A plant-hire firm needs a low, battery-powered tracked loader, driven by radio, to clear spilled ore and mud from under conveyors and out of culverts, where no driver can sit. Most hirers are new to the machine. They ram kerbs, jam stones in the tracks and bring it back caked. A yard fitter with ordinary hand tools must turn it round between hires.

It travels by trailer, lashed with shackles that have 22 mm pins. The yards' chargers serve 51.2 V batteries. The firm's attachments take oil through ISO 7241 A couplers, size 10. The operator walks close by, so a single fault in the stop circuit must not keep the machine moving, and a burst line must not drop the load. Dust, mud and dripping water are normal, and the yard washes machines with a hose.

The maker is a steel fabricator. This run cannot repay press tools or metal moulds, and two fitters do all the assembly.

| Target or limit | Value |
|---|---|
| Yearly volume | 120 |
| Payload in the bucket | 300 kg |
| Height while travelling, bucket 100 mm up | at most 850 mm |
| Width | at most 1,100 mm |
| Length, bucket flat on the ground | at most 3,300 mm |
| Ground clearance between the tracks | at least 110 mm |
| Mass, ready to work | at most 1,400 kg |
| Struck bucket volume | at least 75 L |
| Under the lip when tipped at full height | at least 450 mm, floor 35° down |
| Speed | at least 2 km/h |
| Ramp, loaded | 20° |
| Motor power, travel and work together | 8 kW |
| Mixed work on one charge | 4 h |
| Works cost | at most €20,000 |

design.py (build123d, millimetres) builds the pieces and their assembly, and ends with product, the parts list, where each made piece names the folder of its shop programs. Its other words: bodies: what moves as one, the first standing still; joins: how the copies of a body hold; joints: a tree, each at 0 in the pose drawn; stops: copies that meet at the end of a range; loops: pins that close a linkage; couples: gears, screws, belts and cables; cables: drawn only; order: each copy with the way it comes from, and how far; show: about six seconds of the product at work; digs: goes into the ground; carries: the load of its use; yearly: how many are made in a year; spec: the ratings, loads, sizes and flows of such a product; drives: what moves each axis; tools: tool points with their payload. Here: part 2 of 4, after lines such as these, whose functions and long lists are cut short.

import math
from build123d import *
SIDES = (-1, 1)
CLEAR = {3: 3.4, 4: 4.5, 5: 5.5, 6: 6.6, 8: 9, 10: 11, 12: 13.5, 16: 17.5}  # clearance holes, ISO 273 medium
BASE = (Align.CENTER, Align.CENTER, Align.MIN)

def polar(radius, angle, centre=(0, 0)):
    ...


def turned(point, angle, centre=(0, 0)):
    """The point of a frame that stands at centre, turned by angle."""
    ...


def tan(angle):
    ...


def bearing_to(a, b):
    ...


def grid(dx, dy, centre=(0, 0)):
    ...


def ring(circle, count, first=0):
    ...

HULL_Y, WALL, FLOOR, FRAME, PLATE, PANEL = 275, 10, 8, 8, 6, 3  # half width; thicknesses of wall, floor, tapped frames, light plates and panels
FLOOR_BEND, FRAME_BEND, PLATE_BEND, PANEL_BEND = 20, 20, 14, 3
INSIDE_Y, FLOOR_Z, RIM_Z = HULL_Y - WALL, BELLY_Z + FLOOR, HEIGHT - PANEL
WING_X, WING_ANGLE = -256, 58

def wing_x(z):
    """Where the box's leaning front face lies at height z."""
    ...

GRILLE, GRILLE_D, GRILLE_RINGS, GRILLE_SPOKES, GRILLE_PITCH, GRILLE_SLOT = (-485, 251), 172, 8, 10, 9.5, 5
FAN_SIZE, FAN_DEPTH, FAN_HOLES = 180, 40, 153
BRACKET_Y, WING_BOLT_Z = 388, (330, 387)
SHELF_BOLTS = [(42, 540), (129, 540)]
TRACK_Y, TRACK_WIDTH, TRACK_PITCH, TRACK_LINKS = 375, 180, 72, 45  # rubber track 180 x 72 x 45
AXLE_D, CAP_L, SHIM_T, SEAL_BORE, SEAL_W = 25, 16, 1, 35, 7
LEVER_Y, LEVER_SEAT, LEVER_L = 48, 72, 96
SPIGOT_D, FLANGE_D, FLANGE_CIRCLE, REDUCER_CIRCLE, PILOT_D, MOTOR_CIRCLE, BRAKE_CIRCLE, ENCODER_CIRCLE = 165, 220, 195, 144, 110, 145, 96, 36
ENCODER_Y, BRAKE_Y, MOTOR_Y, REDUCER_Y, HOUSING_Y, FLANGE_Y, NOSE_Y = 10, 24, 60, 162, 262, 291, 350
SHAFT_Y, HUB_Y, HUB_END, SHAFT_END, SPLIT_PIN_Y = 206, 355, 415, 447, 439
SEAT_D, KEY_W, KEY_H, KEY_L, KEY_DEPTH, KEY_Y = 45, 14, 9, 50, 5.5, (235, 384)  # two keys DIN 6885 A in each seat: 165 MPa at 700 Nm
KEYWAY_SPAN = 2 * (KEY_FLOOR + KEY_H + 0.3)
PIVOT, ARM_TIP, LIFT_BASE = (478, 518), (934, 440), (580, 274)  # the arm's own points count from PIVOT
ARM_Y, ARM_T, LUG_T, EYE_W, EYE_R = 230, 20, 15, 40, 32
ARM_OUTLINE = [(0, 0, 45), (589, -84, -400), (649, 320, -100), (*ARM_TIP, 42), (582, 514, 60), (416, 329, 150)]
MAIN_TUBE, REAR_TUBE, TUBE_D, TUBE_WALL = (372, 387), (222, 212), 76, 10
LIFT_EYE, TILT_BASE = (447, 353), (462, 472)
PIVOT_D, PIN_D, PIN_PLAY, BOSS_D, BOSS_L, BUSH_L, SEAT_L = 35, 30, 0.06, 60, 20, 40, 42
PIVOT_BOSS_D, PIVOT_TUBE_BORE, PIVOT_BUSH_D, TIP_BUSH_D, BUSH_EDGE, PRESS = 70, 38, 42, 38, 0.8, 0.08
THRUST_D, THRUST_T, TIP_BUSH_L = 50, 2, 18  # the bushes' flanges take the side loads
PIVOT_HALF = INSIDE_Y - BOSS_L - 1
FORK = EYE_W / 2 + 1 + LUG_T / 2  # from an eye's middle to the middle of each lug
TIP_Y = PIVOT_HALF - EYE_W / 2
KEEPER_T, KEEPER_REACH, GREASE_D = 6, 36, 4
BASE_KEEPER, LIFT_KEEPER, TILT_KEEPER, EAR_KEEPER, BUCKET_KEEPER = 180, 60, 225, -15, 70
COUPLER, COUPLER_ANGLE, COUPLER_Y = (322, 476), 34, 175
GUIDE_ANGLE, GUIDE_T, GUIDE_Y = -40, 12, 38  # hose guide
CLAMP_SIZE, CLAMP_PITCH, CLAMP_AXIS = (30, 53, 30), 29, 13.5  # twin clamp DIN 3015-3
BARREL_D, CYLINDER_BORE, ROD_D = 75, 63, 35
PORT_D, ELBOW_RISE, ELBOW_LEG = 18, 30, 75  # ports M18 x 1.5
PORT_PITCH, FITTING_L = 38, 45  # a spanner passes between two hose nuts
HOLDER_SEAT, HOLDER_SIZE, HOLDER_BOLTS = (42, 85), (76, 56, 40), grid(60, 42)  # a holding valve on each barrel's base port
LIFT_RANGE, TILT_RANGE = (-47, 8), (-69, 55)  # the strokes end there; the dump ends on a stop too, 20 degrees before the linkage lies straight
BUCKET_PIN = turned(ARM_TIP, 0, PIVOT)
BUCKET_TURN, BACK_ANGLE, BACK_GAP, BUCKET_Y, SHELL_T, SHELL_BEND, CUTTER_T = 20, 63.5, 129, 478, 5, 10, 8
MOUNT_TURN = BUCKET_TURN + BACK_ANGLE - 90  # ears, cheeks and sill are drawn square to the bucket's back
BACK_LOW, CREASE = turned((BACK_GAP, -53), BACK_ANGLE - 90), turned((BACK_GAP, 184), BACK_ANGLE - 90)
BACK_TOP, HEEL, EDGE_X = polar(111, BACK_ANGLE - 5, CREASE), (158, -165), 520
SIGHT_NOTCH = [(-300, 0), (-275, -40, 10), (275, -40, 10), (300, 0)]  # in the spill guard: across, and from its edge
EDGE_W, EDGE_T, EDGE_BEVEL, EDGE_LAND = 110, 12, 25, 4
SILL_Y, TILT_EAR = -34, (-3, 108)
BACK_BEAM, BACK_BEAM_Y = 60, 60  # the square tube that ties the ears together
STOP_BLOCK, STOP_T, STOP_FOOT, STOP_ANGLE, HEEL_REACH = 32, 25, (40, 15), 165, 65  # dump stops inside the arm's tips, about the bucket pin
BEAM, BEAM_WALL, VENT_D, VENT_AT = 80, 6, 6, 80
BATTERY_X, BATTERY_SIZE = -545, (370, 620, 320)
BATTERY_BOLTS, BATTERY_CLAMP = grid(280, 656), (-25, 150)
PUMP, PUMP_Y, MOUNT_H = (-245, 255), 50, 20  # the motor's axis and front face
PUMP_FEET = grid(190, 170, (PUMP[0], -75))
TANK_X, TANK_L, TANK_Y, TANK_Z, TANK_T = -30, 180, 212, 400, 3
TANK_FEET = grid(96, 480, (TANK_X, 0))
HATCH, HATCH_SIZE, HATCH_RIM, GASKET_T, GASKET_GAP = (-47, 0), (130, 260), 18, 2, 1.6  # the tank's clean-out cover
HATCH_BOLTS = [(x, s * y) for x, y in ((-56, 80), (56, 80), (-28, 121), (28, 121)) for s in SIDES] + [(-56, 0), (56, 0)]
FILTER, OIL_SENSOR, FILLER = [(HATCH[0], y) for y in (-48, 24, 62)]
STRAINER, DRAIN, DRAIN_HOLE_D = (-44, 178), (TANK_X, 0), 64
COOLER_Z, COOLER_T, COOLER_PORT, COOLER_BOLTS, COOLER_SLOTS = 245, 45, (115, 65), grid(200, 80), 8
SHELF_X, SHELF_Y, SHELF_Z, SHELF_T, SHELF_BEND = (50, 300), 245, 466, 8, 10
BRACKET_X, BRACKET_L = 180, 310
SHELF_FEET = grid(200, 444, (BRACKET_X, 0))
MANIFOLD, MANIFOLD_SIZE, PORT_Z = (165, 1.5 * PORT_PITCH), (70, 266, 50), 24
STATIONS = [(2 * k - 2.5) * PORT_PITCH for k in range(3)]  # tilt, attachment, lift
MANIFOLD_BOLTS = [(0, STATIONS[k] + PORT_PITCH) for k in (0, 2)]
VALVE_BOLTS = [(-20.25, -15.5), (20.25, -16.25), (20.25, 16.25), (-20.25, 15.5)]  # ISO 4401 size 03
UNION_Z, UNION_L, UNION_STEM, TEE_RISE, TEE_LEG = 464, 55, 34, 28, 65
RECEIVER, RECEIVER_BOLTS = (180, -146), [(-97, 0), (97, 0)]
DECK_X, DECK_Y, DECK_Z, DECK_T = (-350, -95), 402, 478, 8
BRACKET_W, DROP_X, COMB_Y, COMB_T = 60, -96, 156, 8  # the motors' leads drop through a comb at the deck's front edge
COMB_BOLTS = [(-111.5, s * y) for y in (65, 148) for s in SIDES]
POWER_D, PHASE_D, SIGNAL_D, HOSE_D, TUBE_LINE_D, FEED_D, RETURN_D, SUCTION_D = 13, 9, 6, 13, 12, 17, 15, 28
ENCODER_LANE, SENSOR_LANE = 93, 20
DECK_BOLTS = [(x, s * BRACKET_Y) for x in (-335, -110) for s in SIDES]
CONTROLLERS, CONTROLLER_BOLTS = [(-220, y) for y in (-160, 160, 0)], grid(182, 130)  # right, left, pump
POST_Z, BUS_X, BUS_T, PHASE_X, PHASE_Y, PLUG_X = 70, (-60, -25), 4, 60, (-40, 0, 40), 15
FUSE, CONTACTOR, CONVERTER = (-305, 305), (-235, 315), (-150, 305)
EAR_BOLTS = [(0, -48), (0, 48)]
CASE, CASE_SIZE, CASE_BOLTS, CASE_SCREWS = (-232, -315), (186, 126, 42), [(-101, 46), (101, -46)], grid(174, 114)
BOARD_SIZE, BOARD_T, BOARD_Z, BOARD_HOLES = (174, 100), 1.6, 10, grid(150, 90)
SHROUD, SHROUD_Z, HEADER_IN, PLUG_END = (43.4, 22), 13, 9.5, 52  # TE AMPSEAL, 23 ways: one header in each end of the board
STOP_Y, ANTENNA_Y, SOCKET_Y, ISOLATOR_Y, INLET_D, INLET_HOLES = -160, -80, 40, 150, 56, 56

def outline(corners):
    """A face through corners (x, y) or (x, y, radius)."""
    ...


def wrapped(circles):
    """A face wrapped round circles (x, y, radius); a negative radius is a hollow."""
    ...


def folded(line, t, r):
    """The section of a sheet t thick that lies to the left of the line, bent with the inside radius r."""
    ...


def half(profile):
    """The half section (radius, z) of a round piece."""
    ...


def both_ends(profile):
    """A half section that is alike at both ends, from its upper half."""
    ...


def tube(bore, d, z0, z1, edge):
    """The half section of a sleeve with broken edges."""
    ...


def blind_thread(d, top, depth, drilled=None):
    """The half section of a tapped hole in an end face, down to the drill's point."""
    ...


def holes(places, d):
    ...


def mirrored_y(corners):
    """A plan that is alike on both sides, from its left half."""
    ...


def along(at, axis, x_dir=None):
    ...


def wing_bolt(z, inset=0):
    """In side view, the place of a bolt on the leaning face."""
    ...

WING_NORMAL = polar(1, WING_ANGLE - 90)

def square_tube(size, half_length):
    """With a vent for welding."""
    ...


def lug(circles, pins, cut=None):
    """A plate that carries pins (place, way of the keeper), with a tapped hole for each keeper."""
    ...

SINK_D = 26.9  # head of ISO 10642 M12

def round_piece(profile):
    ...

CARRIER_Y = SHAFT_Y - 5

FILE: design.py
def make_reducer():
    with BuildPart() as p:
        revolve(half([(18.05, REDUCER_Y + 4), (PILOT_D / 2 + 0.02, REDUCER_Y + 4), (PILOT_D / 2 + 0.02, REDUCER_Y), (80, REDUCER_Y), (80, HOUSING_Y),
                      (PILOT_D / 2 - 0.02, HOUSING_Y),
                      (PILOT_D / 2 - 0.02, HOUSING_Y + 3), (38, HOUSING_Y + 3), (38, HOUSING_Y - 1), (35.05, HOUSING_Y - 1), (35.05, 250), (62, 250), (62, 178), (18.05, 178)]))
        extrude(Plane.XY.offset(HOUSING_Y) * holes(ring(REDUCER_CIRCLE, 6, 30), 8), -18, mode=Mode.SUBTRACT)
        extrude(Plane.XY.offset(REDUCER_Y) * holes(ring(MOTOR_CIRCLE, 4, 45), 8), 18, mode=Mode.SUBTRACT)
    return p.part


def make_reducer_carrier():
    with BuildPart() as p:
        revolve(half([(0, CARRIER_Y), (60, CARRIER_Y), (60, 222), (35, 222), (35, 242), (48, 242), (48, 249.9), (35, 249.9), (35, HOUSING_Y - 2), (SEAT_D / 2, HOUSING_Y - 2),
                      (SEAT_D / 2, SHAFT_Y - 1), (0, SHAFT_Y - 1)]))
        extrude(Plane.XY.offset(CARRIER_Y) * holes(ring(80, 4), 43), 178.1 - CARRIER_Y)  # planets
        with BuildSketch(Plane.XY.offset(SHAFT_Y)):
            Rectangle(KEYWAY_SPAN, KEY_W)
        extrude(amount=HOUSING_Y - SHAFT_Y, mode=Mode.SUBTRACT)
    return p.part


def keyed(d, key):
    """The section of a shaft with its key."""
    with BuildSketch() as face:
        Circle(d / 2)
        Rectangle(d / 2 + key * 0.4, key, align=(Align.MIN, Align.CENTER))
    return face.sketch


def make_reducer_sun():
    with BuildPart() as p:
        extrude(Plane.XY.offset(REDUCER_Y + 4) * holes([(0, 0)], 36), CARRIER_Y - REDUCER_Y - 4.1)
        extrude(Plane.XY.offset(REDUCER_Y) * keyed(22, 6), 40, mode=Mode.SUBTRACT)
    return p.part


MOTOR_FLANGE_Y, OUTLET_R, OUTLET_Y = REDUCER_Y - 12, 80, (108, 122, 136)


def make_track_motor():
    with BuildPart() as p:
        revolve(half([(10.05, MOTOR_Y), (65, MOTOR_Y), (65, MOTOR_FLANGE_Y), (80, MOTOR_FLANGE_Y), (80, REDUCER_Y), (PILOT_D / 2, REDUCER_Y), (PILOT_D / 2, REDUCER_Y + 3),
                      (14.05, REDUCER_Y + 3), (14.05, 144), (36, 144), (36, 78), (10.05, 78)]))
        with Locations((OUTLET_R - 10, 0, OUTLET_Y[1])):
            Box(20, 28, 46)  # terminal box
        with BuildSketch(Plane.XY.offset(MOTOR_Y + 6)):
            with Locations(*[Location(polar(70, turn), turn) for turn in range(15, 360, 15) if turn % 90 != 45]):
                Rectangle(14, 3)
        extrude(amount=MOTOR_FLANGE_Y - MOTOR_Y - 6)  # cooling fins
        extrude(Plane.XY.offset(MOTOR_FLANGE_Y) * holes(ring(MOTOR_CIRCLE, 4, 45), CLEAR[8]), 12, mode=Mode.SUBTRACT)
        extrude(Plane.XY.offset(MOTOR_Y) * holes(ring(BRAKE_CIRCLE, 3, 60), 5), 13, mode=Mode.SUBTRACT)
    return p.part


def make_motor_rotor():
    with BuildPart() as p:
        revolve(half([(0, ENCODER_Y + 5), (4, ENCODER_Y + 5), (4, BRAKE_Y + 14), (7, BRAKE_Y + 14), (7, MOTOR_Y), (10, MOTOR_Y), (10, 78.5), (35, 78.5),
                      (35, 143.5), (14, 143.5), (14, REDUCER_Y + 4), (0, REDUCER_Y + 4)]))
        extrude(Plane.XY.offset(REDUCER_Y + 4) * keyed(22, 6), 34)
        extrude(Plane.XY.offset(MOTOR_Y - 18) * keyed(14, 5), 17)
    return p.part


def make_brake():
    with BuildPart() as p:
        revolve(half([(13, BRAKE_Y), (55, BRAKE_Y), (55, MOTOR_Y), (14.1, MOTOR_Y), (14.1, MOTOR_Y - 5), (42, MOTOR_Y - 5), (42, MOTOR_Y - 13), (14.1, MOTOR_Y - 13),
                      (14.1, BRAKE_Y + 10), (13, BRAKE_Y + 10)]))
        with BuildSketch(Plane.XY.offset(LEVER_Y)):
            Circle(60)
            Rectangle(130, 130, align=(Align.MAX, Align.CENTER), mode=Mode.SUBTRACT)
            Circle(54, mode=Mode.SUBTRACT)
        extrude(amount=4, both=True)  # stirrup of the hand release
        extrude(Plane.YZ.offset(LEVER_SEAT) * holes([(0, LEVER_Y)], 16), 54 - LEVER_SEAT)
        extrude(Plane.YZ.offset(LEVER_SEAT) * holes([(0, LEVER_Y)], 8), -13, mode=Mode.SUBTRACT)
        extrude(Plane.XY.offset(BRAKE_Y) * holes(ring(BRAKE_CIRCLE, 3, 60), CLEAR[5]), MOTOR_Y - BRAKE_Y, mode=Mode.SUBTRACT)
        extrude(Plane.XY.offset(BRAKE_Y) * holes(ring(ENCODER_CIRCLE, 2, 90), 3), 9, mode=Mode.SUBTRACT)
    return p.part


def make_brake_lever():
    """Latched toward the middle, it frees the brake, so that a dead machine can be towed."""
    return round_piece([*shank(8, 11), (5, 0), (5, LEVER_L - 22), (9, LEVER_L - 18), (9, LEVER_L, 6), (0, LEVER_L)])


def make_brake_disc():
    with BuildPart() as p:
        extrude(Plane.XY.offset(MOTOR_Y - 12.8) * holes([(0, 0)], 82), 7.6)
        extrude(Plane.XY.offset(MOTOR_Y - 18) * holes([(0, 0)], 28), 17)
        extrude(Plane.XY.offset(MOTOR_Y - 18) * keyed(14, 5), 17, mode=Mode.SUBTRACT)
    return p.part


def make_encoder():
    with BuildPart() as p:
        revolve(half([(0, ENCODER_Y), (23, ENCODER_Y), (23, BRAKE_Y), (5, BRAKE_Y), (5, ENCODER_Y + 4), (0, ENCODER_Y + 4)]))
        extrude(Plane.XY.offset(ENCODER_Y) * holes(ring(ENCODER_CIRCLE, 2, 90), CLEAR[3]), BRAKE_Y - ENCODER_Y, mode=Mode.SUBTRACT)
    return p.part


# ================================================================ arm
def make_arm_plate():
    with BuildPart() as p:
        with BuildSketch():
            add(wrapped(ARM_OUTLINE))
            add(holes([(0, 0), ARM_TIP], BOSS_D + 0.4), mode=Mode.SUBTRACT)
        extrude(amount=ARM_T / 2, both=True)
    return p.part


TUBE_HALF, TIP_HALF = PIVOT_HALF - THRUST_T, EYE_W / 2 - THRUST_T
SEAT_DRILL, SEAT_RUN_OUT, SEAT_CONE = PIVOT_BUSH_D - 0.4, SEAT_L + 0.5, 1.1  # the reamer stops short of the drill's cone
PIVOT_TUBE = both_ends([(BOSS_D / 2, TUBE_HALF - 1), (BOSS_D / 2 - 1, TUBE_HALF), (PIVOT_BUSH_D / 2 + 1, TUBE_HALF), (PIVOT_BUSH_D / 2, TUBE_HALF - 1),
                        (PIVOT_BUSH_D / 2, TUBE_HALF - SEAT_L), (SEAT_DRILL / 2, TUBE_HALF - SEAT_L), (SEAT_DRILL / 2, TUBE_HALF - SEAT_RUN_OUT),
                        (PIVOT_TUBE_BORE / 2, TUBE_HALF - SEAT_RUN_OUT - SEAT_CONE)])
TIP_BOSS = tube(TIP_BUSH_D, BOSS_D, -TIP_HALF, TIP_HALF, 1)
BUSH_PLAY = 0.15  # pressing in takes up to the whole interference off a bush's bore


def flanged(pin, seat, length):
    """The half section of a bush, from its flange's outer face down."""
    a, b = (pin + BUSH_PLAY) / 2, (seat + PRESS) / 2
    return [(a, BUSH_EDGE - length), (a + BUSH_EDGE, -length), (b - BUSH_EDGE, -length), (b, BUSH_EDGE - length), (b, -THRUST_T), (THRUST_D / 2, -THRUST_T), (THRUST_D / 2, 0),
            (a + BUSH_EDGE, 0), (a, -BUSH_EDGE)]


PIVOT_BUSH, TIP_BUSH = flanged(PIVOT_D, PIVOT_BUSH_D, BUSH_L), flanged(PIN_D, TIP_BUSH_D, TIP_BUSH_L)


def make_pivot_tube():
    return round_piece(PIVOT_TUBE)


def make_tip_boss():
    return round_piece(TIP_BOSS)


def make_pivot_bush():
    return round_piece(PIVOT_BUSH)


def make_tip_bush():
    return round_piece(TIP_BUSH)


def make_pin_seal():
    """Is stretched by 3 % over a bush's flange, and squeezed between the boss and the piece that it turns against."""
    r = THRUST_D / 2
    return round_piece([(0.97 * r, -THRUST_T), (r + 4, -THRUST_T), (r + 4, 0), (r + 2.5, 1.5), (r + 1.5, 1.5), (r, 0), (0.97 * r, 0)])


def make_cross_tube():
    with BuildPart() as p:
        Cylinder(TUBE_D / 2, 2 * ARM_Y - ARM_T)
        Hole(TUBE_D / 2 - TUBE_WALL)
        with Locations(along((TUBE_D / 2, 0, VENT_AT), (1, 0, 0))):
            Hole(VENT_D / 2, TUBE_WALL + 2)
    return p.part


def make_lift_lug():
    """It carries the lift rod's eye and the tilt cylinder's foot."""
    return lug([(*MAIN_TUBE, 53), (*LIFT_EYE, 34), (*TILT_BASE, 34)], [(LIFT_EYE, LIFT_KEEPER), (TILT_BASE, TILT_KEEPER)], holes([MAIN_TUBE], TUBE_D + 0.4))


def make_dump_stop():
    """Its nose meets the inner ear's heel, and its foot passes under that heel and lengthens the weld."""
    foot, low = STOP_FOOT
    with BuildPart() as p:
        extrude(outline([(-foot, 0), (STOP_BLOCK, 0), (STOP_BLOCK, STOP_BLOCK, 8), (0, STOP_BLOCK), (0, low, 1.5), (-foot, low, 5)]), STOP_T / 2, both=True)
    return p.part


def make_hose_guide():
    with BuildPart() as p:
        with BuildSketch():
            RectangleRounded(CLAMP_SIZE[0] + 6, 2 * GUIDE_Y + CLAMP_SIZE[1] + 6, 5)
            add(holes([(0, s * GUIDE_Y) for s in SIDES], 8), mode=Mode.SUBTRACT)
        extrude(amount=GUIDE_T)
    return p.part


def make_twin_clamp():
    """Two halves and a cover plate: undoing the bolt frees both lines."""
    with BuildPart() as p:
        Box(*CLAMP_SIZE, align=BASE)
        with BuildSketch(Plane.YZ):
            add(holes([(s * CLAMP_PITCH / 2, CLAMP_AXIS) for s in SIDES], HOSE_D))
            with Locations(*[(s * CLAMP_PITCH, CLAMP_AXIS) for s in SIDES]):
                Rectangle(CLAMP_PITCH, 1)
        extrude(amount=CLAMP_SIZE[0], both=True, mode=Mode.SUBTRACT)
        Hole(CLEAR[8] / 2)
    return p.part


def make_coupler_tab():
    reach = ARM_Y - ARM_T / 2 - COUPLER_Y
    with BuildPart() as p:
        with BuildSketch():
            add(outline([(-22, 20, 15), (22, 20, 15), (reach, -30), (reach, -60), (32, -60), (30, -36, 10), (-22, -22, 15)]))
            Circle(11.2, mode=Mode.SUBTRACT)
        extrude(amount=PLATE / 2, both=True)
    return p.part


PIN_TIP, PIN_TOP, PIN_MIDDLE = -(2 * FORK + LUG_T + 3), KEEPER_T + 4, -(FORK + LUG_T / 2)
PIN_R, NIPPLE_THREAD, GREASE_WAY = (PIN_D - PIN_PLAY) / 2, 9, PIN_TOP - PIN_MIDDLE + 4
PIN = [(0, PIN_TIP), (PIN_R - 1.5, PIN_TIP), (PIN_R, PIN_TIP + 2.5), (PIN_R, PIN_TOP - 0.5), (PIN_R - 0.5, PIN_TOP),
       *blind_thread(6, PIN_TOP, NIPPLE_THREAD, GREASE_WAY)]


def make_pin():
    with BuildPart() as p:
        revolve(half(PIN))
        with Locations(along((0, 0, PIN_MIDDLE), (0, 1, 0))):
            Cylinder(GREASE_D / 2, PIN_D + 2, mode=Mode.SUBTRACT)  # grease way
    return p.part


def make_keeper():
    with BuildPart() as p:
        with BuildSketch():
            add(wrapped([(0, 0, 27), (KEEPER_REACH, 0, 14)]))
            Circle(PIN_D / 2 + 0.1, mode=Mode.SUBTRACT)
            add(holes([(KEEPER_REACH, 0)], CLEAR[8]), mode=Mode.SUBTRACT)
        extrude(amount=KEEPER_T)
    return p.part


PIVOT_END, PIVOT_GREASE, PIVOT_LOCK = HULL_Y + 3, PIVOT_HALF - BUSH_L / 2, INSIDE_Y - BOSS_L / 2
PIVOT_R = (PIVOT_D - PIN_PLAY) / 2
PIVOT_PIN = both_ends([(PIVOT_R, PIVOT_END - 2), (PIVOT_R - 1.5, PIVOT_END), (0, PIVOT_END)])
GREASE_OFFSET, PIVOT_GREASE_WAY = 10, PIVOT_END - PIVOT_GREASE + 4  # the grease way passes beside the locking bolt


def make_pivot_pin():
    with BuildPart() as p:
        revolve(half(PIVOT_PIN))
        for s in SIDES:
            with Locations(along((0, GREASE_OFFSET, s * PIVOT_END), (0, 0, s))):
                Hole(3, NIPPLE_THREAD)
                Hole(2.5, PIVOT_GREASE_WAY)
            with Locations(along((0, PIVOT_R, s * PIVOT_GREASE), (0, 1, 0))):
                Hole(GREASE_D / 2, PIVOT_R - GREASE_OFFSET)
            with Locations(along((0, 0, s * PIVOT_LOCK), (1, 0, 0))):
                Cylinder(CLEAR[8] / 2, PIVOT_D + 2, mode=Mode.SUBTRACT)
    return p.part


def make_barrel(cylinder):
    """Along z from the base pin, which lies along y; the valve's pad and the gland's port look along x."""
    length, _, stroke, (high, z) = cylinder
    pad = Plane((HOLDER_SEAT[0], 0, HOLDER_SEAT[1]), x_dir=(0, 0, 1), z_dir=(1, 0, 0))
    with BuildPart() as p:
        revolve(half([(0, 38), (BARREL_D / 2 - 6, 38), (BARREL_D / 2, 44), (BARREL_D / 2, length), (0, length)]))
        with BuildSketch(Plane.XZ):
            add(wrapped([(0, 0, EYE_R), (0, 26, 20)]))
            Circle(PIN_D / 2, mode=Mode.SUBTRACT)
        extrude(amount=EYE_W / 2, both=True)
        with BuildSketch(pad):
            Rectangle(*HOLDER_SIZE[:2])
        extrude(amount=-20)
        extrude(pad * holes(HOLDER_BOLTS, 6), -13, mode=Mode.SUBTRACT)
        extrude(Plane.YZ.offset(high) * holes([(0, z)], 28), CYLINDER_BORE / 2 - high)
        extrude(Plane.YZ.offset(high) * holes([(0, z)], PORT_D), -9.5, mode=Mode.SUBTRACT)
        revolve(half([(0, 62), (CYLINDER_BORE / 2, 62), (CYLINDER_BORE / 2, 102 + stroke), (ROD_D / 2 + 0.05, 102 + stroke), (ROD_D / 2 + 0.05, length), (0, length)]), mode=Mode.SUBTRACT)
    return p.part


def make_rod(cylinder):
    """From the rod's eye down to the piston."""
    foot = 62 - cylinder[1]
    with BuildPart() as p:
        revolve(half([(0, foot), (CYLINDER_BORE / 2 - 0.05, foot), (CYLINDER_BORE / 2 - 0.05, foot + 40), (ROD_D / 2, foot + 40), (ROD_D / 2, -22), (0, -22)]))
        with BuildSketch(Plane.XZ):
            Circle(EYE_R - 2)
            Circle(PIN_D / 2, mode=Mode.SUBTRACT)
        extrude(amount=EYE_W / 2, both=True)
    return p.part


def make_elbow():
    """An adjustable elbow with the nut and sleeve of its steel pipe, which points along x."""
    with BuildPart() as p:
        with BuildSketch():
            RegularPolygon(11, 6, major_radius=False)
        extrude(amount=14)
        Cylinder(9.5, ELBOW_RISE + 9, align=BASE)
        extrude(holes([(0, 0)], PORT_D), -8)
        with BuildSketch(Plane.YZ):
            add(holes([(0, ELBOW_RISE)], 14))
        extrude(amount=ELBOW_LEG)
        with BuildSketch(Plane.YZ.offset(16)):
            with Locations((0, ELBOW_RISE)):
                RegularPolygon(11, 6, major_radius=False)
        extrude(amount=15)
        extrude(Plane.YZ.offset(ELBOW_LEG - 32) * holes([(0, ELBOW_RISE)], 20), 32)
    return p.part


def fitting(at, way, length=FITTING_L):
    """An adapter with the swivel nut and ferrule of its hose."""
    with BuildPart() as p:
        Cylinder(7, length, align=BASE)
        with BuildSketch(Plane.XY.offset(length - 40)):
            RegularPolygon(11, 6, major_radius=False)
        extrude(amount=14)
        extrude(Plane.XY.offset(length) * holes([(0, 0)], 20), -22)
    return along(at, way) * p.part


HOLDER_PORTS, HOLDER_AXIS, HOLDER_TEE, BRANCH_L = [s * PORT_PITCH / 2 for s in SIDES], HOLDER_SIZE[2] / 2, 60, 50
PISTON_PORT, ROD_PORT = HOLDER_PORTS


def holder_block():
    """A twin counterbalance valve. It lies on the barrel's base port, with x along the barrel, and a steel pipe joins it to the gland's port."""
    with BuildPart() as p:
        Box(*HOLDER_SIZE, align=BASE)
        extrude(holes(HOLDER_BOLTS, CLEAR[6]), HOLDER_SIZE[2], mode=Mode.SUBTRACT)
        for x in HOLDER_PORTS:
            with Locations(along((x, -HOLDER_SIZE[1] / 2, HOLDER_AXIS), (0, -1, 0))):
                Cylinder(11, 14, align=BASE)  # cartridge
    return p.part


def make_holding_valve():
    with BuildPart() as p:
        add(holder_block())
        add([fitting((-HOLDER_SIZE[0] / 2, y, HOLDER_AXIS), (-1, 0, 0)) for y in HOLDER_PORTS])
    return p.part


def side_ported_holder(tee_port, plain_port):
    """Its ports look toward the other cylinder's valve; a tee in one of them takes a hose from below."""
    tee, plain = [(x, HOLDER_SIZE[1] / 2, HOLDER_AXIS) for x in (tee_port, plain_port)]
    with BuildPart() as p:
        add(holder_block())
        with Locations(along(tee, (0, 1, 0))):
            Cylinder(9.5, HOLDER_TEE - tee[1] + 9, align=BASE)
        add([fitting(plain, (0, 1, 0)), fitting((tee[0], HOLDER_TEE, HOLDER_AXIS), (0, 1, 0), BRANCH_L), fitting((tee[0], HOLDER_TEE, HOLDER_AXIS), (0, 0, -1), BRANCH_L + 5)])
    return p.part


def make_tilt_holding_valve():
    """The right-hand valve. Its tee takes the hose that dumps the bucket."""
    return side_ported_holder(PISTON_PORT, ROD_PORT)


def make_left_tilt_holding_valve():
    """The left-hand valve, so that like ports face each other. Its tee takes the hose that rolls the bucket back."""
    valve = side_ported_holder(ROD_PORT, PISTON_PORT)
    with BuildPart() as p:
        mirror(valve, about=Plane.XZ)
    return p.part


def bulkhead_stem():
    with BuildPart() as p:
        revolve(half([*shank(PORT_D, UNION_STEM), (0, 0)]))
        with BuildSketch():
            RegularPolygon(12, 6, major_radius=False)
        extrude(amount=10)
    return p.part


def make_bulkhead_union():
    with BuildPart() as p:
        add([bulkhead_stem(), fitting((0, 0, 0), (0, 0, 1), UNION_L)])
    return p.part


def make_bulkhead_tee():
    with BuildPart() as p:
        add(bulkhead_stem())
        Cylinder(9.5, TEE_RISE + 9, align=BASE)
        add([fitting((0, 0, TEE_RISE), (s, 0, 0), TEE_LEG) for s in SIDES])
    return p.part


COUPLER_TAIL = 78


def make_coupler():
    with BuildPart() as p:
        revolve(half([(0, -COUPLER_TAIL), (10, -COUPLER_TAIL), (10, -44), (7, -44), (7, -32), (11, -32), (11, 0), (14, 0), (14, 34), (17, 34), (17, 66), (0, 66)]))
        with BuildSketch():
            RegularPolygon(15, 6, major_radius=False)
        extrude(amount=14)
    return p.part


def make_coupler_cap():
    with BuildPart() as p:
        revolve(half([(16.5, 56), (20, 56), (20, 88, 8), (0, 88), (0, 66), (16.5, 66)]))
        with BuildSketch(Plane.XZ):
            add(wrapped([(17, 62, 5), (62, 96, 13)]))
            add(wrapped([(25, 68, 3.5), (62, 96, 10)]), mode=Mode.SUBTRACT)
            Rectangle(36, 200, mode=Mode.SUBTRACT)
        extrude(amount=2, both=True)  # tether
    return p.part


def make_nipple():
    with BuildPart() as p:
        revolve(half([(0, -5.5), (3, -5.5), (3, 0), (6, 0), (6, 12, 4), (0, 12)]))
    return p.part


# ================================================================ bucket
def make_bucket_shell():
    with BuildPart() as p:
        extrude(folded([BACK_TOP, CREASE, BACK_LOW, HEEL, (EDGE_X, HEEL[1])], SHELL_T, SHELL_BEND), BUCKET_Y, both=True)
        up = polar(1, bearing_to(CREASE, BACK_TOP))
        with BuildSketch(Plane((*BACK_TOP, 0), x_dir=(0, 0, 1), z_dir=(-up[1], up[0], 0))):
            add(outline(SIGHT_NOTCH))
        extrude(amount=2 * SHELL_T, both=True, mode=Mode.SUBTRACT)
    return p.part


SIDE_FRONT = [(600, HEEL[1] - 3, 3), (600, -116, 10), (273, 199, 10), (253, 207, 5)]


def make_bucket_side():
    with BuildPart() as p:
        extrude(outline([*SIDE_FRONT, (194, 108), (87, -106, 15), (156, HEEL[1] - 3, 15)]), PLATE / 2, both=True)
    return p.part


def make_side_cutter():
    with BuildPart() as p:
        extrude(outline([*SIDE_FRONT, (225, 158, 3), (562, HEEL[1] - 3, 3)]), CUTTER_T / 2, both=True)
    return p.part


def make_cutting_edge():
    """Flush with the floor inside, and the lowest part outside."""
    with BuildPart() as p:
        section = outline([(0, 0), (EDGE_W, 0), (EDGE_W, EDGE_LAND), (EDGE_W - (EDGE_T - EDGE_LAND) / tan(EDGE_BEVEL), EDGE_T), (0, EDGE_T)])
        extrude(Plane.XZ * section, BUCKET_Y, both=True)
    return p.part


CHEEK_Y = TIP_Y + FORK - LUG_T


def make_mount_sill():
    with BuildPart() as p:
        Box(BACK_GAP - 50, 2 * CHEEK_Y + LUG_T, CUTTER_T, align=(Align.MAX, Align.CENTER, Align.MAX))
    return p.part


def make_mount_cheek():
    with BuildPart() as p:
        extrude(outline([(55, SILL_Y), (BACK_GAP, SILL_Y), (BACK_GAP, 176), (55, 102, 10)]), LUG_T / 2, both=True)
    return p.part


def make_outer_ear():
    return lug([(0, 0, 38), (58, -28, 6), (45, 85, 60), (85, 133, 8)], [((0, 0), BUCKET_KEEPER)])


EAR_TOP = (BACK_GAP - 2, 130, 2)


def make_inner_ear():
    """It carries the bucket pin and the tilt pin. Its heel meets the dump stop, and its throat clears that stop when the bucket is rolled back."""
    heel = STOP_ANGLE - MOUNT_TURN - TILT_RANGE[0]
    with BuildPart() as p:
        with BuildSketch():
            add(wrapped([(0, 0, -SILL_Y), (BACK_GAP - 2, SILL_Y + 2, 2), EAR_TOP, (*TILT_EAR, EYE_R), (12, 55, -20)]))
            add(outline([(0, 0), (*polar(HEEL_REACH, heel), 1), (*turned((HEEL_REACH, 22), heel), 5), (45, SILL_Y)]))
            add(holes([(0, 0), TILT_EAR], PIN_D), mode=Mode.SUBTRACT)
        extrude(amount=LUG_T / 2, both=True)
    return p.part


def make_back_beam():
    return square_tube(BACK_BEAM, TIP_Y - FORK - LUG_T / 2)


def make_top_beam():
    """It runs from side to side under the crease, and takes the mount's pull out to the bucket's sides."""
    return square_tube(BACK_BEAM, BUCKET_Y)


def make_tilt_ear():
    """It sits on the back beam's top and rear face."""
    rear, low, top = BACK_GAP - BACK_BEAM, BACK_BEAM_Y - BACK_BEAM / 2, BACK_BEAM_Y + BACK_BEAM / 2
    seat = outline([(rear, low - 10), (BACK_GAP + 10, low - 10), (BACK_GAP + 10, top), (rear, top, 2 * BEAM_WALL - 2)])
    return lug([(*TILT_EAR, EYE_R), (rear, low + 16, 4), (BACK_GAP - 2, low + 16, 2), EAR_TOP], [(TILT_EAR, EAR_KEEPER)], seat)


# ================================================================ hydraulic supply
TANK_LOW, TANK_LID_Z = FLOOR_Z + 12, TANK_Z + FRAME
HATCH_Z = TANK_LID_Z + GASKET_GAP + FRAME
BOSS_H, STRAINER_D, SUCTION_Z = 14, 36, 447  # M36 x 2
TANK_BOSS = [(STRAINER_D / 2, 0), (27, 0), (27, BOSS_H - 1), (26, BOSS_H), (STRAINER_D / 2, BOSS_H)]


def make_tank_body():
    with BuildPart() as p:
        extrude(Plane.XZ * folded([(-TANK_L / 2, TANK_Z), (-TANK_L / 2, TANK_LOW), (TANK_L / 2 - TANK_T, TANK_LOW)], TANK_T, PANEL_BEND), TANK_Y, both=True)
        extrude(holes([(DRAIN[0] - TANK_X, DRAIN[1])], STRAINER_D + 2), TANK_LOW + TANK_T, mode=Mode.SUBTRACT)
    return p.part


def make_tank_front():
    with BuildPart() as p:
        Box(2 * TANK_Y, TANK_Z - TANK_LOW, TANK_T, align=(Align.CENTER, Align.MIN, Align.MIN))
    return p.part


def make_tank_end():
    with BuildPart() as p:
        extrude(Plane.YZ * folded([(TANK_Y, TANK_Z), (TANK_Y, FLOOR_Z), (TANK_Y + 45, FLOOR_Z)], TANK_T, PANEL_BEND), TANK_L / 2 + 5, both=True)
        extrude(holes([(x - TANK_X, y) for x, y in TANK_FEET if y > 0], CLEAR[8]), FLOOR_Z + TANK_T, mode=Mode.SUBTRACT)
    return p.part


FILTER_BOLTS, FILTER_SPUD = [(0, -48), (0, 48)], 37


def make_tank_lid():
    with BuildPart() as p:
        with BuildSketch():
            with Locations((TANK_X, 0)):
                RectangleRounded(TANK_L + 10, 2 * TANK_Y + 16, 5)
            add(holes([STRAINER], STRAINER_D + 2), mode=Mode.SUBTRACT)
            add(Pos(*HATCH) * hatch_opening(), mode=Mode.SUBTRACT)
            add(holes([turned(h, 0, HATCH) for h in HATCH_BOLTS], 6), mode=Mode.SUBTRACT)
        extrude(amount=FRAME)
    return p.part


def hatch_opening():
    with BuildSketch() as face:
        RectangleRounded(*[size - 2 * HATCH_RIM for size in HATCH_SIZE], 10)
    return face.sketch


def hatch_outline():
    with BuildSketch() as face:
        RectangleRounded(*HATCH_SIZE, 20)
        add(holes(HATCH_BOLTS, CLEAR[6]), mode=Mode.SUBTRACT)
    return face.sketch


def make_tank_gasket():
    with BuildPart() as p:
        with BuildSketch():
            add(hatch_outline())
            add(hatch_opening(), mode=Mode.SUBTRACT)
        extrude(amount=GASKET_T)
    return p.part


def make_tank_cover():
    with BuildPart() as p:
        with BuildSketch():
            add(Pos(*HATCH) * hatch_outline())
            for at, d in ((FILTER, 58), (OIL_SENSOR, 16), (FILLER, 30), *[(turned(h, 0, FILTER), 8) for h in FILTER_BOLTS]):
                add(holes([at], d), mode=Mode.SUBTRACT)
        extrude(amount=FRAME)
    return p.part


def make_tank_boss():
    return round_piece(TANK_BOSS)


STRAINER_RISE, STRAINER_SPUD = SUCTION_Z - TANK_LID_Z - BOSS_H, 45


def make_strainer():
    """It hangs from the lid, so that it comes out without spilling oil."""
    with BuildPart() as p:
        revolve(half([(0, -245), (16, -245), (16, -12), (STRAINER_D / 2, -12), (STRAINER_D / 2, 0), (15, 0), (15, STRAINER_RISE + 14, 5), (0, STRAINER_RISE + 14)]))
        with BuildSketch():
            RegularPolygon(20.5, 6, major_radius=False)
        extrude(amount=10)
        extrude(Plane.YZ * holes([(0, STRAINER_RISE)], 20), -STRAINER_SPUD)
    return p.part


def make_drain_plug():
    with BuildPart() as p:
        revolve(half([*shank(STRAINER_D, 13), (22, 0), (22, 5), (0, 5)]))
        with BuildSketch(Plane.XY.offset(5)):
            RegularPolygon(9.5, 6, major_radius=False)
        extrude(amount=-10, mode=Mode.SUBTRACT)
    return p.part


SENSOR_H = 28


def make_oil_sensor():
    return round_piece([(0, -130), (6.5, -130), (6.5, -8), (8, -8), (8, 0), (11, 0), (11, 10), (8, 10), (8, SENSOR_H), (0, SENSOR_H)])


def make_filler():
    return round_piece([(0, -60), (13, -60), (13, -8), (15, -8), (15, 0), (20, 0), (20, 12), (25, 14), (25, 42, 6), (0, 42)])

def make_return_filter():
    port = SHELF_Z + PORT_Z - HATCH_Z
    with BuildPart() as p:
        revolve(half([(0, -150), (28, -150), (28, 0), (30, 0), (30, port + 20, 5), (0, port + 20)]))
        with BuildSketch():
            add(wrapped([(0, 0, 33), (*FILTER_BOLTS[1], 11)]))
            add(wrapped([(0, 0, 33), (*FILTER_BOLTS[0], 11)]))
            add(holes(FILTER_BOLTS, CLEAR[8]), mode=Mode.SUBTRACT)
        extrude(amount=10)
        extrude(Plane.XZ * holes([(0, port)], 22), FILTER_SPUD)
    return p.part


PUMP_FOOT, FOOT_T = FLOOR_Z + MOUNT_H - PUMP[1], 8
BELL_L, PUMP_BOLTS = 85, [(0, -53), (0, 53)]  # SAE A flange


def make_pump_motor():
    """Along z from its front face, with its feet toward -y and the bell housing that carries the pump."""
    with BuildPart() as p:
        revolve(half([(0, -250), (80, -250, 12), (80, -12), (85, -12), (85, 0), (72, 4), (68, BELL_L), (41.3, BELL_L), (41.3, 8), (12, 8), (12, 0), (0, 0)]))
        with Locations((0, PUMP_FOOT, PUMP_FEET[0][1] / 2 + PUMP_FEET[1][1] / 2 - PUMP_Y)):
            Box(218, FOOT_T, 200, align=(Align.CENTER, Align.MIN, Align.CENTER))
            Box(70, 26, 180, align=(Align.CENTER, Align.MIN, Align.CENTER))
        with Locations((0, 90, -PUMP_Y)):
            Box(60, 36, 110)  # terminal box
        with Locations(*[along((PUMP[0] - x, PUMP_FOOT + FOOT_T, y - PUMP_Y), (0, 1, 0)) for x, y in PUMP_FEET]):
            Hole(CLEAR[8] / 2, FOOT_T + 1)
        extrude(Plane.XY.offset(BELL_L) * holes(PUMP_BOLTS, 10), -22, mode=Mode.SUBTRACT)
        extrude(keyed(24, 8), 34)
    return p.part


def make_coupling():
    with BuildPart() as p:
        Cylinder(20, 66, align=BASE)
        extrude(keyed(24, 8), 25, mode=Mode.SUBTRACT)
        extrude(Plane.XY.offset(66) * keyed(16, 4), -25, mode=Mode.SUBTRACT)
    return p.part


PUMP_PORT, PUMP_INLET, PUMP_OUTLET, PUMP_SPUD = STRAINER[1] - PUMP_Y - BELL_L, -62, 58, 55


def make_gear_pump():
    with BuildPart() as p:
        with BuildSketch():
            RectangleRounded(88, 76, 20)
        extrude(amount=88)
        with BuildSketch():
            SlotCenterToCenter(106, 26, rotation=90)
            Circle(48)
            add(holes(PUMP_BOLTS, CLEAR[10]), mode=Mode.SUBTRACT)
        extrude(amount=12)
        extrude(holes([(0, 0)], 82.5), -6)
        extrude(keyed(16, 4), -35)
        for x in (PUMP_INLET, PUMP_OUTLET):
            size = 2 * abs(x) - 88
            with Locations(along((x, 0, PUMP_PORT), (0, 1, 0))):
                Box(size, size, size)  # flange elbow
                Cylinder(10, PUMP_SPUD, align=BASE)
    return p.part


def make_rubber_mount():
    return round_piece([(0, -8), (4, -8), (4, 0), (15, 0), (15, MOUNT_H), (4, MOUNT_H), (4, MOUNT_H - 9), (0, MOUNT_H - 9)])


def make_valve_shelf():
    with BuildPart() as p:
        with BuildSketch():
            rear, front = SHELF_X
            add(outline([(rear, -SHELF_Y, 8), (front, -SHELF_Y, 8), (front, -10, 8), (front - 60, -10, 8), (front - 60, 160, 8), (front, 160, 8), (front, SHELF_Y, 8), (rear, SHELF_Y, 8)]))
            with Locations(*SHELF_FEET):
                SlotOverall(CLEAR[8] + 6, CLEAR[8], rotation=90, mode=Mode.SUBTRACT)  # they take up the scatter of the welded hull's width
            add(holes([turned(h, 0, MANIFOLD) for h in MANIFOLD_BOLTS], 8), mode=Mode.SUBTRACT)
            add(holes([turned(h, 0, RECEIVER) for h in RECEIVER_BOLTS], 5), mode=Mode.SUBTRACT)
        extrude(amount=SHELF_T)
    return p.part


def make_shelf_bracket():
    """Its holes are alike at both ends, so that it fits either wall."""
    low = SHELF_Z - 2 * SHELF_T
    with BuildPart() as p:
        extrude(Plane.YZ * folded([(INSIDE_Y - 60, low), (INSIDE_Y, low), (INSIDE_Y, 560)], SHELF_T, SHELF_BEND), BRACKET_L / 2, both=True)
        extrude(Plane.XZ * holes([(s * (x - BRACKET_X), z) for x, z in SHELF_BOLTS for s in SIDES], 8), -INSIDE_Y, mode=Mode.SUBTRACT)
        extrude(holes([(x - BRACKET_X, y) for x, y in SHELF_FEET if y > 0], 8), SHELF_Z, mode=Mode.SUBTRACT)
    return p.part


WORK_PORTS, MAIN_PORT, SPUD = [y + s * PORT_PITCH / 2 for y in STATIONS for s in SIDES], 3 * PORT_PITCH, 25  # pressure comes in behind, the return leaves in front
MANIFOLD_TOP = MANIFOLD_SIZE[2]


def make_manifold():
    with BuildPart() as p:
        Box(*MANIFOLD_SIZE, align=BASE)
        extrude(Plane.YZ * holes([(y, PORT_Z) for y in WORK_PORTS], 19), MANIFOLD_SIZE[0] / 2 + SPUD)
        extrude(Plane.YZ * holes([(MAIN_PORT, PORT_Z)], 22), MANIFOLD_SIZE[0] / 2 + SPUD, both=True)
        extrude(Plane.XZ * holes([(0, PORT_Z)], 24), -MANIFOLD_SIZE[1] / 2 - 35)  # relief valve
        extrude(holes(MANIFOLD_BOLTS, CLEAR[8]), MANIFOLD_TOP, mode=Mode.SUBTRACT)
        extrude(Plane.XY.offset(MANIFOLD_TOP) * holes([(x, y + at) for at in STATIONS for x, y in VALVE_BOLTS], 5), -12, mode=Mode.SUBTRACT)
    return p.part


VALVE_H = 42


def make_valve():
    with BuildPart() as p:
        Box(68, 46, VALVE_H, align=BASE)
        with Locations(along((0, 0, 23), (1, 0, 0))):
            Cylinder(21, 176)
            Cylinder(13, 204)
        with Locations((0, 0, VALVE_H)):
            Box(62, 20, 20, align=BASE)  # plug box for both coils
        extrude(holes(VALVE_BOLTS, CLEAR[5]), VALVE_H, mode=Mode.SUBTRACT)
        extrude(Plane.XY.offset(VALVE_H) * holes(VALVE_BOLTS, 10), 5, mode=Mode.SUBTRACT)
    return p.part


def make_oil_cooler():
    """The core lies on the bulkhead's slots, and its own fan blows the hull's air out through it."""
    with BuildPart() as p:
        Box(FAN_SIZE, FAN_SIZE, COOLER_T, align=BASE)
        with BuildSketch():
            RectangleRounded(220, 104, 6)
            add(holes(COOLER_BOLTS, CLEAR[6]), mode=Mode.SUBTRACT)
        extrude(amount=4)
        with BuildSketch():
            with GridLocations(0, 16, 1, 10):
                Rectangle(140, 11)  # between the tubes
        extrude(amount=COOLER_T, mode=Mode.SUBTRACT)
        for s in SIDES:
            with Locations(along((s * FAN_SIZE / 2, COOLER_PORT[1], COOLER_T / 2), (s, 0, 0))):
                Cylinder(11, COOLER_PORT[0] - FAN_SIZE / 2, align=BASE)
        add(Pos(0, 0, COOLER_T) * make_fan())
    return p.part


# ================================================================ electrics
BATTERY_POSTS = {"plus": (150, 270), "minus": (150, -240), "charge": (-60, SOCKET_Y), "data": (150, -200)}
BATTERY_POST_H = 22


def make_battery():
    with BuildPart() as p:
        with BuildSketch():
            RectangleRounded(*BATTERY_SIZE[:2], 8)
        extrude(amount=BATTERY_SIZE[2])
        Box(320, 690, 8, align=BASE)
        extrude(holes(BATTERY_BOLTS, CLEAR[8]), 8, mode=Mode.SUBTRACT)
        extrude(Plane.XY.offset(BATTERY_SIZE[2]) * holes(BATTERY_POSTS.values(), 26), BATTERY_POST_H)
        with Locations(*[(0, s * 200, BATTERY_SIZE[2]) for s in SIDES]):
            Box(50, 8, 40, align=BASE)  # lifting eyes
        extrude(Plane.XZ * holes([(0, BATTERY_SIZE[2] + 22)], 22), 210, both=True, mode=Mode.SUBTRACT)
        extrude(Plane.XY.offset(BATTERY_SIZE[2]) * holes([BATTERY_CLAMP], 8), -14, mode=Mode.SUBTRACT)
    return p.part


def make_deck():
    with BuildPart() as p:
        with BuildSketch():
            add(outline(mirrored_y([(DROP_X - 7, COMB_Y + 80, 8), (DECK_X[1], COMB_Y + 90, 8), (DECK_X[1], DECK_Y, 8), (DECK_X[0], DECK_Y, 8)])))
            add(holes(COMB_BOLTS, 5), mode=Mode.SUBTRACT)
            add(holes(DECK_BOLTS, CLEAR[8]), mode=Mode.SUBTRACT)
            add(holes([turned(h, 0, at) for at in CONTROLLERS for h in CONTROLLER_BOLTS], 6), mode=Mode.SUBTRACT)
            add(holes([turned(h, 0, at) for at in (FUSE, CONTACTOR, CONVERTER) for h in EAR_BOLTS] + [turned(h, 0, CASE) for h in CASE_BOLTS], 5), mode=Mode.SUBTRACT)
        extrude(amount=DECK_T)
    return p.part


def make_cable_comb():
    """Each lead is pressed into its keyhole from the front."""
    leads = [*[(y, PHASE_D) for y in (*PHASE_Y, *[s * y for s in SIDES for y in OUTLET_Y])], *[(y, SIGNAL_D) for y in (-ENCODER_LANE, SENSOR_LANE, ENCODER_LANE)]]
    with BuildPart() as p:
        with BuildSketch():
            add(outline(mirrored_y([(DROP_X + 9, COMB_Y, 3), (DROP_X - 23, COMB_Y, 3)])))
            for y, d in leads:
                with Locations((DROP_X, y)):
                    Circle(d / 2, mode=Mode.SUBTRACT)
                    Rectangle(10, d - 1.5, align=(Align.MIN, Align.CENTER), mode=Mode.SUBTRACT)
            add(holes(COMB_BOLTS, CLEAR[5]), mode=Mode.SUBTRACT)
        extrude(amount=COMB_T)
    return p.part


def make_deck_bracket():
    top = DECK_Z - DECK_T
    knee = (wing_x(top) - FLOOR / polar(1, WING_ANGLE)[1], top)
    with BuildPart() as p:
        extrude(Plane.XZ * folded([wing_bolt(WING_BOLT_Z[0] - 25, FLOOR), knee, (DECK_X[0], top)], FRAME, FRAME_BEND), BRACKET_W / 2, both=True)
        extrude(Plane.XY.offset(top) * holes([(x, 0) for x, _ in DECK_BOLTS[::2]], 8), -FRAME, mode=Mode.SUBTRACT)
        with Locations(*[along((wing_x(z), 0, z), (WING_NORMAL[0], 0, WING_NORMAL[1])) for z in WING_BOLT_Z]):
            Hole(CLEAR[10] / 2, FLOOR + FRAME + 1)
    return p.part


def make_controller():
    with BuildPart() as p:
        Box(200, 150, 10, align=BASE)
        with BuildSketch(Plane.XY.offset(10)):
            RectangleRounded(164, 146, 10)
        extrude(amount=POST_Z - 22)
        extrude(holes([(x, 0) for x in BUS_X] + [(PHASE_X, y) for y in PHASE_Y], 18), POST_Z)
        with Locations((PLUG_X, 0, POST_Z - 12)):
            Box(22, 60, 12, align=BASE)  # signal plug
        extrude(holes(CONTROLLER_BOLTS, CLEAR[6]), 10, mode=Mode.SUBTRACT)
        extrude(Plane.XY.offset(POST_Z) * holes([(x, 0) for x in BUS_X], 8), -16, mode=Mode.SUBTRACT)
    return p.part


BUS_END, BUS_W = 172, 22


def make_bus_bar():
    with BuildPart() as p:
        with BuildSketch():
            RectangleRounded(BUS_W, 2 * BUS_END, 3)
            add(holes([(0, y) for _, y in CONTROLLERS], CLEAR[8]), mode=Mode.SUBTRACT)
        extrude(amount=BUS_T)
    return p.part


def make_terminal_boot():
    """It covers a bolt's head and the bare pad under it; the rest of the bar is insulated by its powder coat."""
    with BuildPart() as p:
        revolve(half([(0, 0), (BUS_W / 2, 0), (BUS_W / 2, POWER_D + 1, 3), (0, POWER_D + 1)]))
        with BuildSketch():
            RegularPolygon(HEXAGON[8][0] / 2 - 0.1, 6, major_radius=False)
        extrude(amount=6, mode=Mode.SUBTRACT)
    return p.part


STUD_H, STUDS = 14, [(0, -20), (0, 20)]
FUSE_SIZE, CONTACTOR_SIZE, CONVERTER_SIZE = (40, 28, STUDS), (66, 50, [*STUDS, (22, 0)]), (76, 34, [(-18, -20), (-18, 20), (20, 0)])  # length, height, terminals


def make_switchgear(length, high, terminals):
    """A fuse holder, contactor or converter: a body on a foot with two ears, and its terminals on top."""
    with BuildPart() as p:
        with BuildSketch():
            RectangleRounded(length, 110, 6)
            add(holes(EAR_BOLTS, CLEAR[5]), mode=Mode.SUBTRACT)
        extrude(amount=4)
        with BuildSketch():
            RectangleRounded(length - 2, 80, 12)
        extrude(amount=high)
        extrude(holes(terminals, 16), high + STUD_H)
    return p.part


CASE_LID, PLUG_Z = 3, BOARD_Z + BOARD_T + SHROUD_Z


def make_case():
    with BuildPart() as p:
        with BuildSketch():
            RectangleRounded(*CASE_SIZE[:2], 6)
        extrude(amount=CASE_SIZE[2])
        with BuildSketch(Plane.XY.offset(3)):
            Rectangle(CASE_SIZE[0] - 6, CASE_SIZE[1] - 6)
            with Locations(*CASE_SCREWS):
                Rectangle(10, 10, mode=Mode.SUBTRACT)
        extrude(amount=CASE_SIZE[2], mode=Mode.SUBTRACT)
        with Locations((0, 0, PLUG_Z - SHROUD[1] / 2 - 0.2)):
            Box(CASE_SIZE[0], SHROUD[0] + 0.4, CASE_SIZE[2], align=BASE, mode=Mode.SUBTRACT)  # a slot for each header
        with Locations(*CASE_BOLTS):
            Box(18, 18, 3, align=BASE)
        extrude(holes(CASE_BOLTS, CLEAR[5]), 3, mode=Mode.SUBTRACT)
        extrude(holes(BOARD_HOLES, 7), BOARD_Z)
        extrude(Plane.XY.offset(BOARD_Z) * holes(BOARD_HOLES, 3), -8, mode=Mode.SUBTRACT)
        extrude(Plane.XY.offset(CASE_SIZE[2]) * holes(CASE_SCREWS, 4), -12, mode=Mode.SUBTRACT)
    return p.part


def make_case_lid():
    with BuildPart() as p:
        with BuildSketch():
            RectangleRounded(*CASE_SIZE[:2], 6)
            add(holes(CASE_SCREWS, CLEAR[4]), mode=Mode.SUBTRACT)
        extrude(amount=CASE_LID)
        with BuildSketch():
            with GridLocations(CASE_SIZE[0] - 3, 0, 2, 1):
                Rectangle(3, SHROUD[0])
        extrude(amount=PLUG_Z + SHROUD[1] / 2 + 0.2 - CASE_SIZE[2])  # tongues close the slots over the headers
    return p.part


def make_logic_board():
    with BuildPart() as p:
        with BuildSketch():
            Rectangle(*BOARD_SIZE)
            add(holes(BOARD_HOLES, 3.2), mode=Mode.SUBTRACT)
            with Locations(*[Rot(0, 0, turn) * Pos(BOARD_SIZE[0] / 2 - HEADER_IN, 0) for turn in (0, 180)]):
                for columns, rows in ((2, 8), (1, 7)):
                    with GridLocations(8, 4, columns, rows):
                        Circle(0.875, mode=Mode.SUBTRACT)  # the headers' pins
                with Locations((0.5, -20.5), (0.5, 20.5)):
                    Circle(1.425, mode=Mode.SUBTRACT)
        extrude(amount=BOARD_T)
    return p.part


def make_header():
    """On the board's edge, with x outward; its flange seals against the case's wall."""
    with BuildPart() as p:
        extrude(outline(mirrored_y([(2.9, 30.4), (-6.2, 30.4), (-6.2, 19), (-15.5, 19)])), 2 * SHROUD_Z)
        with BuildSketch(Plane.YZ):
            with Locations((0, SHROUD_Z)):
                RectangleRounded(*SHROUD, 3)
        extrude(amount=22.4)
    return p.part


def make_harness_plug():
    with BuildPart() as p:
        with BuildSketch(Plane.YZ.offset(PLUG_END)):
            with Locations((0, SHROUD_Z)):
                RectangleRounded(SHROUD[0] + 5, SHROUD[1] + 5, 5)
        extrude(amount=8 - PLUG_END)
        with Locations((22, 0, 2 * SHROUD_Z + 1.5)):
            Box(24, 12, 4)  # latch
        add(make_header(), mode=Mode.SUBTRACT)
    return p.part


def make_receiver():
    with BuildPart() as p:
        with BuildSketch():
            RectangleRounded(178, 129, 12)
        extrude(amount=51)
        Box(210, 50, 4, align=BASE)
        extrude(holes(RECEIVER_BOLTS, CLEAR[5]), 4, mode=Mode.SUBTRACT)
    return p.part


def make_fan():
    with BuildPart() as p:
        with BuildSketch():
            RectangleRounded(FAN_SIZE, FAN_SIZE, 12)
            Circle(GRILLE_D / 2, mode=Mode.SUBTRACT)
            Circle(32)
            add(holes(grid(FAN_HOLES, FAN_HOLES), CLEAR[5]), mode=Mode.SUBTRACT)
        extrude(amount=FAN_DEPTH)
        with Locations((0, 0, 2), (0, 0, FAN_DEPTH - 2)), PolarLocations(0, 2, 45, 180):
            Box(FAN_SIZE, 6, 4)
        with Locations((0, 0, 18)), PolarLocations(56, 7):
            Box(54, 42, 2, rotation=(35, 0, 0))
    return p.part


def make_filter_mat():
    """It lies in the side frame's hole, between the grille and the fan's struts."""
    with BuildPart() as p:
        Cylinder(GRILLE_D / 2 - 1, FRAME, align=BASE)
    return p.part


def make_stop_button():
    return round_piece([(0, -50), (10, -50), (10, -16), (11, -16), (11, 0), (15, 0), (15, 10), (10, 10), (10, 18), (20, 18), (20, 30, 8), (0, 30)])


def make_antenna():
    return round_piece([(0, -18), (11, -18), (11, 0), (40, 0), (36, 16, 6), (0, 16)])


INLET_DEPTH = 55


def make_inlet(handle):
    """The charge socket under its cap, or the isolator with its handle."""
    with BuildPart() as p:
        with BuildSketch():
            RectangleRounded(72, 72, 8)
            add(holes(grid(INLET_HOLES, INLET_HOLES), CLEAR[5]), mode=Mode.SUBTRACT)
        extrude(amount=5)
        extrude(holes([(0, 0)], INLET_D), -INLET_DEPTH)
        Cylinder(28, 14 if handle else 30, align=BASE)
        if handle:
            Box(54, 14, 38, align=BASE)
    return p.part


def make_lamp():
    with BuildPart() as p:
        with BuildSketch(Plane.YZ.offset(-20)):
            with Locations((0, 31)):
                RectangleRounded(56, 62, 8)
        extrude(amount=40)
        with Locations(*[(x, 0, 38) for x in (-14, -8, -2)]):
            Box(2, 58, 50)  # cooling ribs
        extrude(holes([(0, 0)], 8), 14, mode=Mode.SUBTRACT)
    return p.part


# ================================================================ transmitter
TRANSMITTER_SIZE, TRANSMITTER_SEAM, TRANSMITTER_TOP = (238, 150), 66, 96


def make_transmitter_base():
    length, width = TRANSMITTER_SIZE
    with BuildPart() as p:
        for z, less in ((4, 40), (18, 22), (TRANSMITTER_SEAM, 6)):
            with BuildSketch(Plane.XY.offset(z)):
                RectangleRounded(length - less, width - less, 30 - less / 4)
        loft()
        extrude(holes(grid(length - 80, width - 80), 20), 5)  # feet
        with Locations(along((length / 2 - 14, 0, 36), (1, 0, 0))):
            Cylinder(15, 14, align=BASE)  # key switch
    return p.part


def make_transmitter_top():
    with BuildPart() as p:
        with BuildSketch(Plane.XY.offset(TRANSMITTER_SEAM)):
            RectangleRounded(*TRANSMITTER_SIZE, 30)
        extrude(amount=TRANSMITTER_TOP - TRANSMITTER_SEAM)
        fillet(p.edges().group_by(Axis.Z)[-1], 4)
    return p.part


def make_transmitter_controls():
    """The fascia with two joysticks, the display and a row of switches."""
    with BuildPart() as p:
        with BuildSketch():
            RectangleRounded(TRANSMITTER_SIZE[0] - 24, TRANSMITTER_SIZE[1] - 24, 20)
        extrude(amount=5)
        for x in (-48, 2):
            with Locations((x, 5, 5)):
                Cone(20, 8, 22, align=BASE)
                Cylinder(9, 50, align=BASE)
        extrude(Plane.YZ.offset(26) * outline([(-30, 5), (40, 5), (40, 68, 6), (10, 68, 6)]), 68, dir=(1, 0, 0))
        extrude(holes([(x, -46) for x in (-40, -15, 10, 35, 60)], 12), 20)
    return p.part


def make_transmitter_stop():
    return round_piece([(0, 0), (10, 0), (10, 6), (15, 6), (15, 18, 5), (0, 18)])


def make_transmitter_guard():
    """One hoop of the guard rail, over one end of the fascia."""
    with BuildPart() as p:
        with BuildLine() as path:
            FilletPolyline((0, -52, 0), (0, -52, 16), (38, -58, 50), (38, 58, 50), (0, 52, 16), (0, 52, 0), radius=9)
        with BuildSketch():
            with Locations((0, -52)):
                Circle(3.5)
        sweep(path=path.line)
    return p.part


# ================================================================ fasteners
# Every screw in tapped metal, and the rear axles' plain nuts, go on with medium threadlocker; the other nuts lock themselves.
HEXAGON = {5: (8, 0, 4.7), 6: (10, 4, 5.2), 8: (13, 5.3, 6.8), 10: (16, 6.4, 8.4), 12: (18, 7.5, 10.8), 16: (24, 10, 14.8), 18: (24, 0, 6), 22: (27, 0, 6), 24: (36, 0, 21.5)}  # across flats, head, nut
LOCK_COLLAR = {5: (7.5, 6.4, 6.2), 8: (12.2, 10.4, 9.2), 10: (15, 12.8, 11.4), 24: (33.8, 28.8, 28.7)}  # over the nylon insert: its two diameters, the whole nut's height
CAP_HEAD = {3: 5.5, 4: 7, 5: 8.5, 6: 10, 8: 13, 10: 16}


def shank(d, length):
    return [(0, -length), (d / 2 - 0.5, -length), (d / 2, 0.5 - length), (d / 2, 0)]


def make_bolt(d, length, flange=0):
    flats, high, _ = HEXAGON[d]
    high += 2 * bool(flange)
    with BuildPart() as p:
        with BuildSketch():
            RegularPolygon(flats / 2, 6, major_radius=False)
        extrude(amount=high)
        revolve(half([(0, 0), (flats, 0), (flats / 2 - 0.2, high), (0, high)]), mode=Mode.INTERSECT)
        revolve(half([*shank(d, length), *([(flange / 2, 0), (flange / 2, 1.2), (0, 3)] if flange else [(0, 0)])]))
    return p.part


def make_cap_screw(d, length):
    with BuildPart() as p:
        revolve(half([*shank(d, length), (CAP_HEAD[d] / 2, 0), (CAP_HEAD[d] / 2, d), (0, d)]))
        with BuildSketch(Plane.XY.offset(d)):
            RegularPolygon(0.4 * d, 6, major_radius=False)
        extrude(amount=-d / 2, mode=Mode.SUBTRACT)
    return p.part


def make_sunk_screw():
    return round_piece([*shank(12, 30)[:3], (6, 6 - SINK_D / 2), (SINK_D / 2, 0), (0, 0)])


def make_nut(d):
    flats, _, high = HEXAGON[d]
    with BuildPart() as p:
        with BuildSketch():
            RegularPolygon(flats / 2, 6, major_radius=False)
            Circle(d / 2, mode=Mode.SUBTRACT)
        extrude(amount=high)
    return p.part


def make_nylon_nut(d):
    low, (wide, narrow, high) = HEXAGON[d][2], LOCK_COLLAR[d]
    with BuildPart() as p:
        add(make_nut(d))
        revolve(half([(d / 2, low), (wide / 2, low), (narrow / 2, high), (d / 2, high)]))
    return p.part


def make_flange_nut(d, flange):
    with BuildPart() as p:
        add(Pos(0, 0, 2) * make_nylon_nut(d))
        revolve(half([(d / 2, 0), (flange / 2, 0), (flange / 2, 1.5), (HEXAGON[d][0] / 2, 2.5), (d / 2, 2.5)]))
    return p.part


def make_washer(bore, d, t):
    return round_piece([(bore / 2, 0), (d / 2, 0), (d / 2, t), (bore / 2, t)])


# ================================================================ places
def at_height(points, z, centre=(0, 0)):
    return [Location((centre[0] + x, centre[1] + y, z)) for x, y in points]


def heads(place, points, z, down=False):
    """Screws on a piece's face at z, whose heads look along its axis, or against it."""
    return [place * Location((x, y, z), (180 * down, 0, 0)) for x, y in points]


def on_cylinder(y, pin, angle):
    x, z = polar(1, angle)
    return along((pin[0], y, pin[1]), (x, 0, z), (-z, 0, x))


def on_top(barrel, high, z, turn=0):
    """The place of a valve or elbow on a barrel, with x toward the gland."""
    return barrel * along((high, 0, z), (1, 0, 0), (0, 0, 1)) * Rot(0, 0, turn)


def dump_stop_place(s):
    x, z = polar(HEEL_REACH - STOP_T / 2, STOP_ANGLE, BUCKET_PIN)
    nose = Vector(polar(1, STOP_ANGLE - 90)[0], 0, polar(1, STOP_ANGLE - 90)[1])
    return along((x, s * (ARM_Y - ARM_T / 2), z), nose.cross(Vector(0, -s, 0)), nose)


def shims(wheels, gap, way):
    """One on each side of a wheel set, with its slot looking that way."""
    return [along((x, s * (TRACK_Y + j * (gap - SHIM_T)), z), (0, s * j, 0), way) for s in SIDES for x, z in wheels for j in (1, -1)]


GUIDE_PLACE = on_cylinder(0, polar(TUBE_D / 2, GUIDE_ANGLE, turned(REAR_TUBE, 0, PIVOT)), GUIDE_ANGLE)
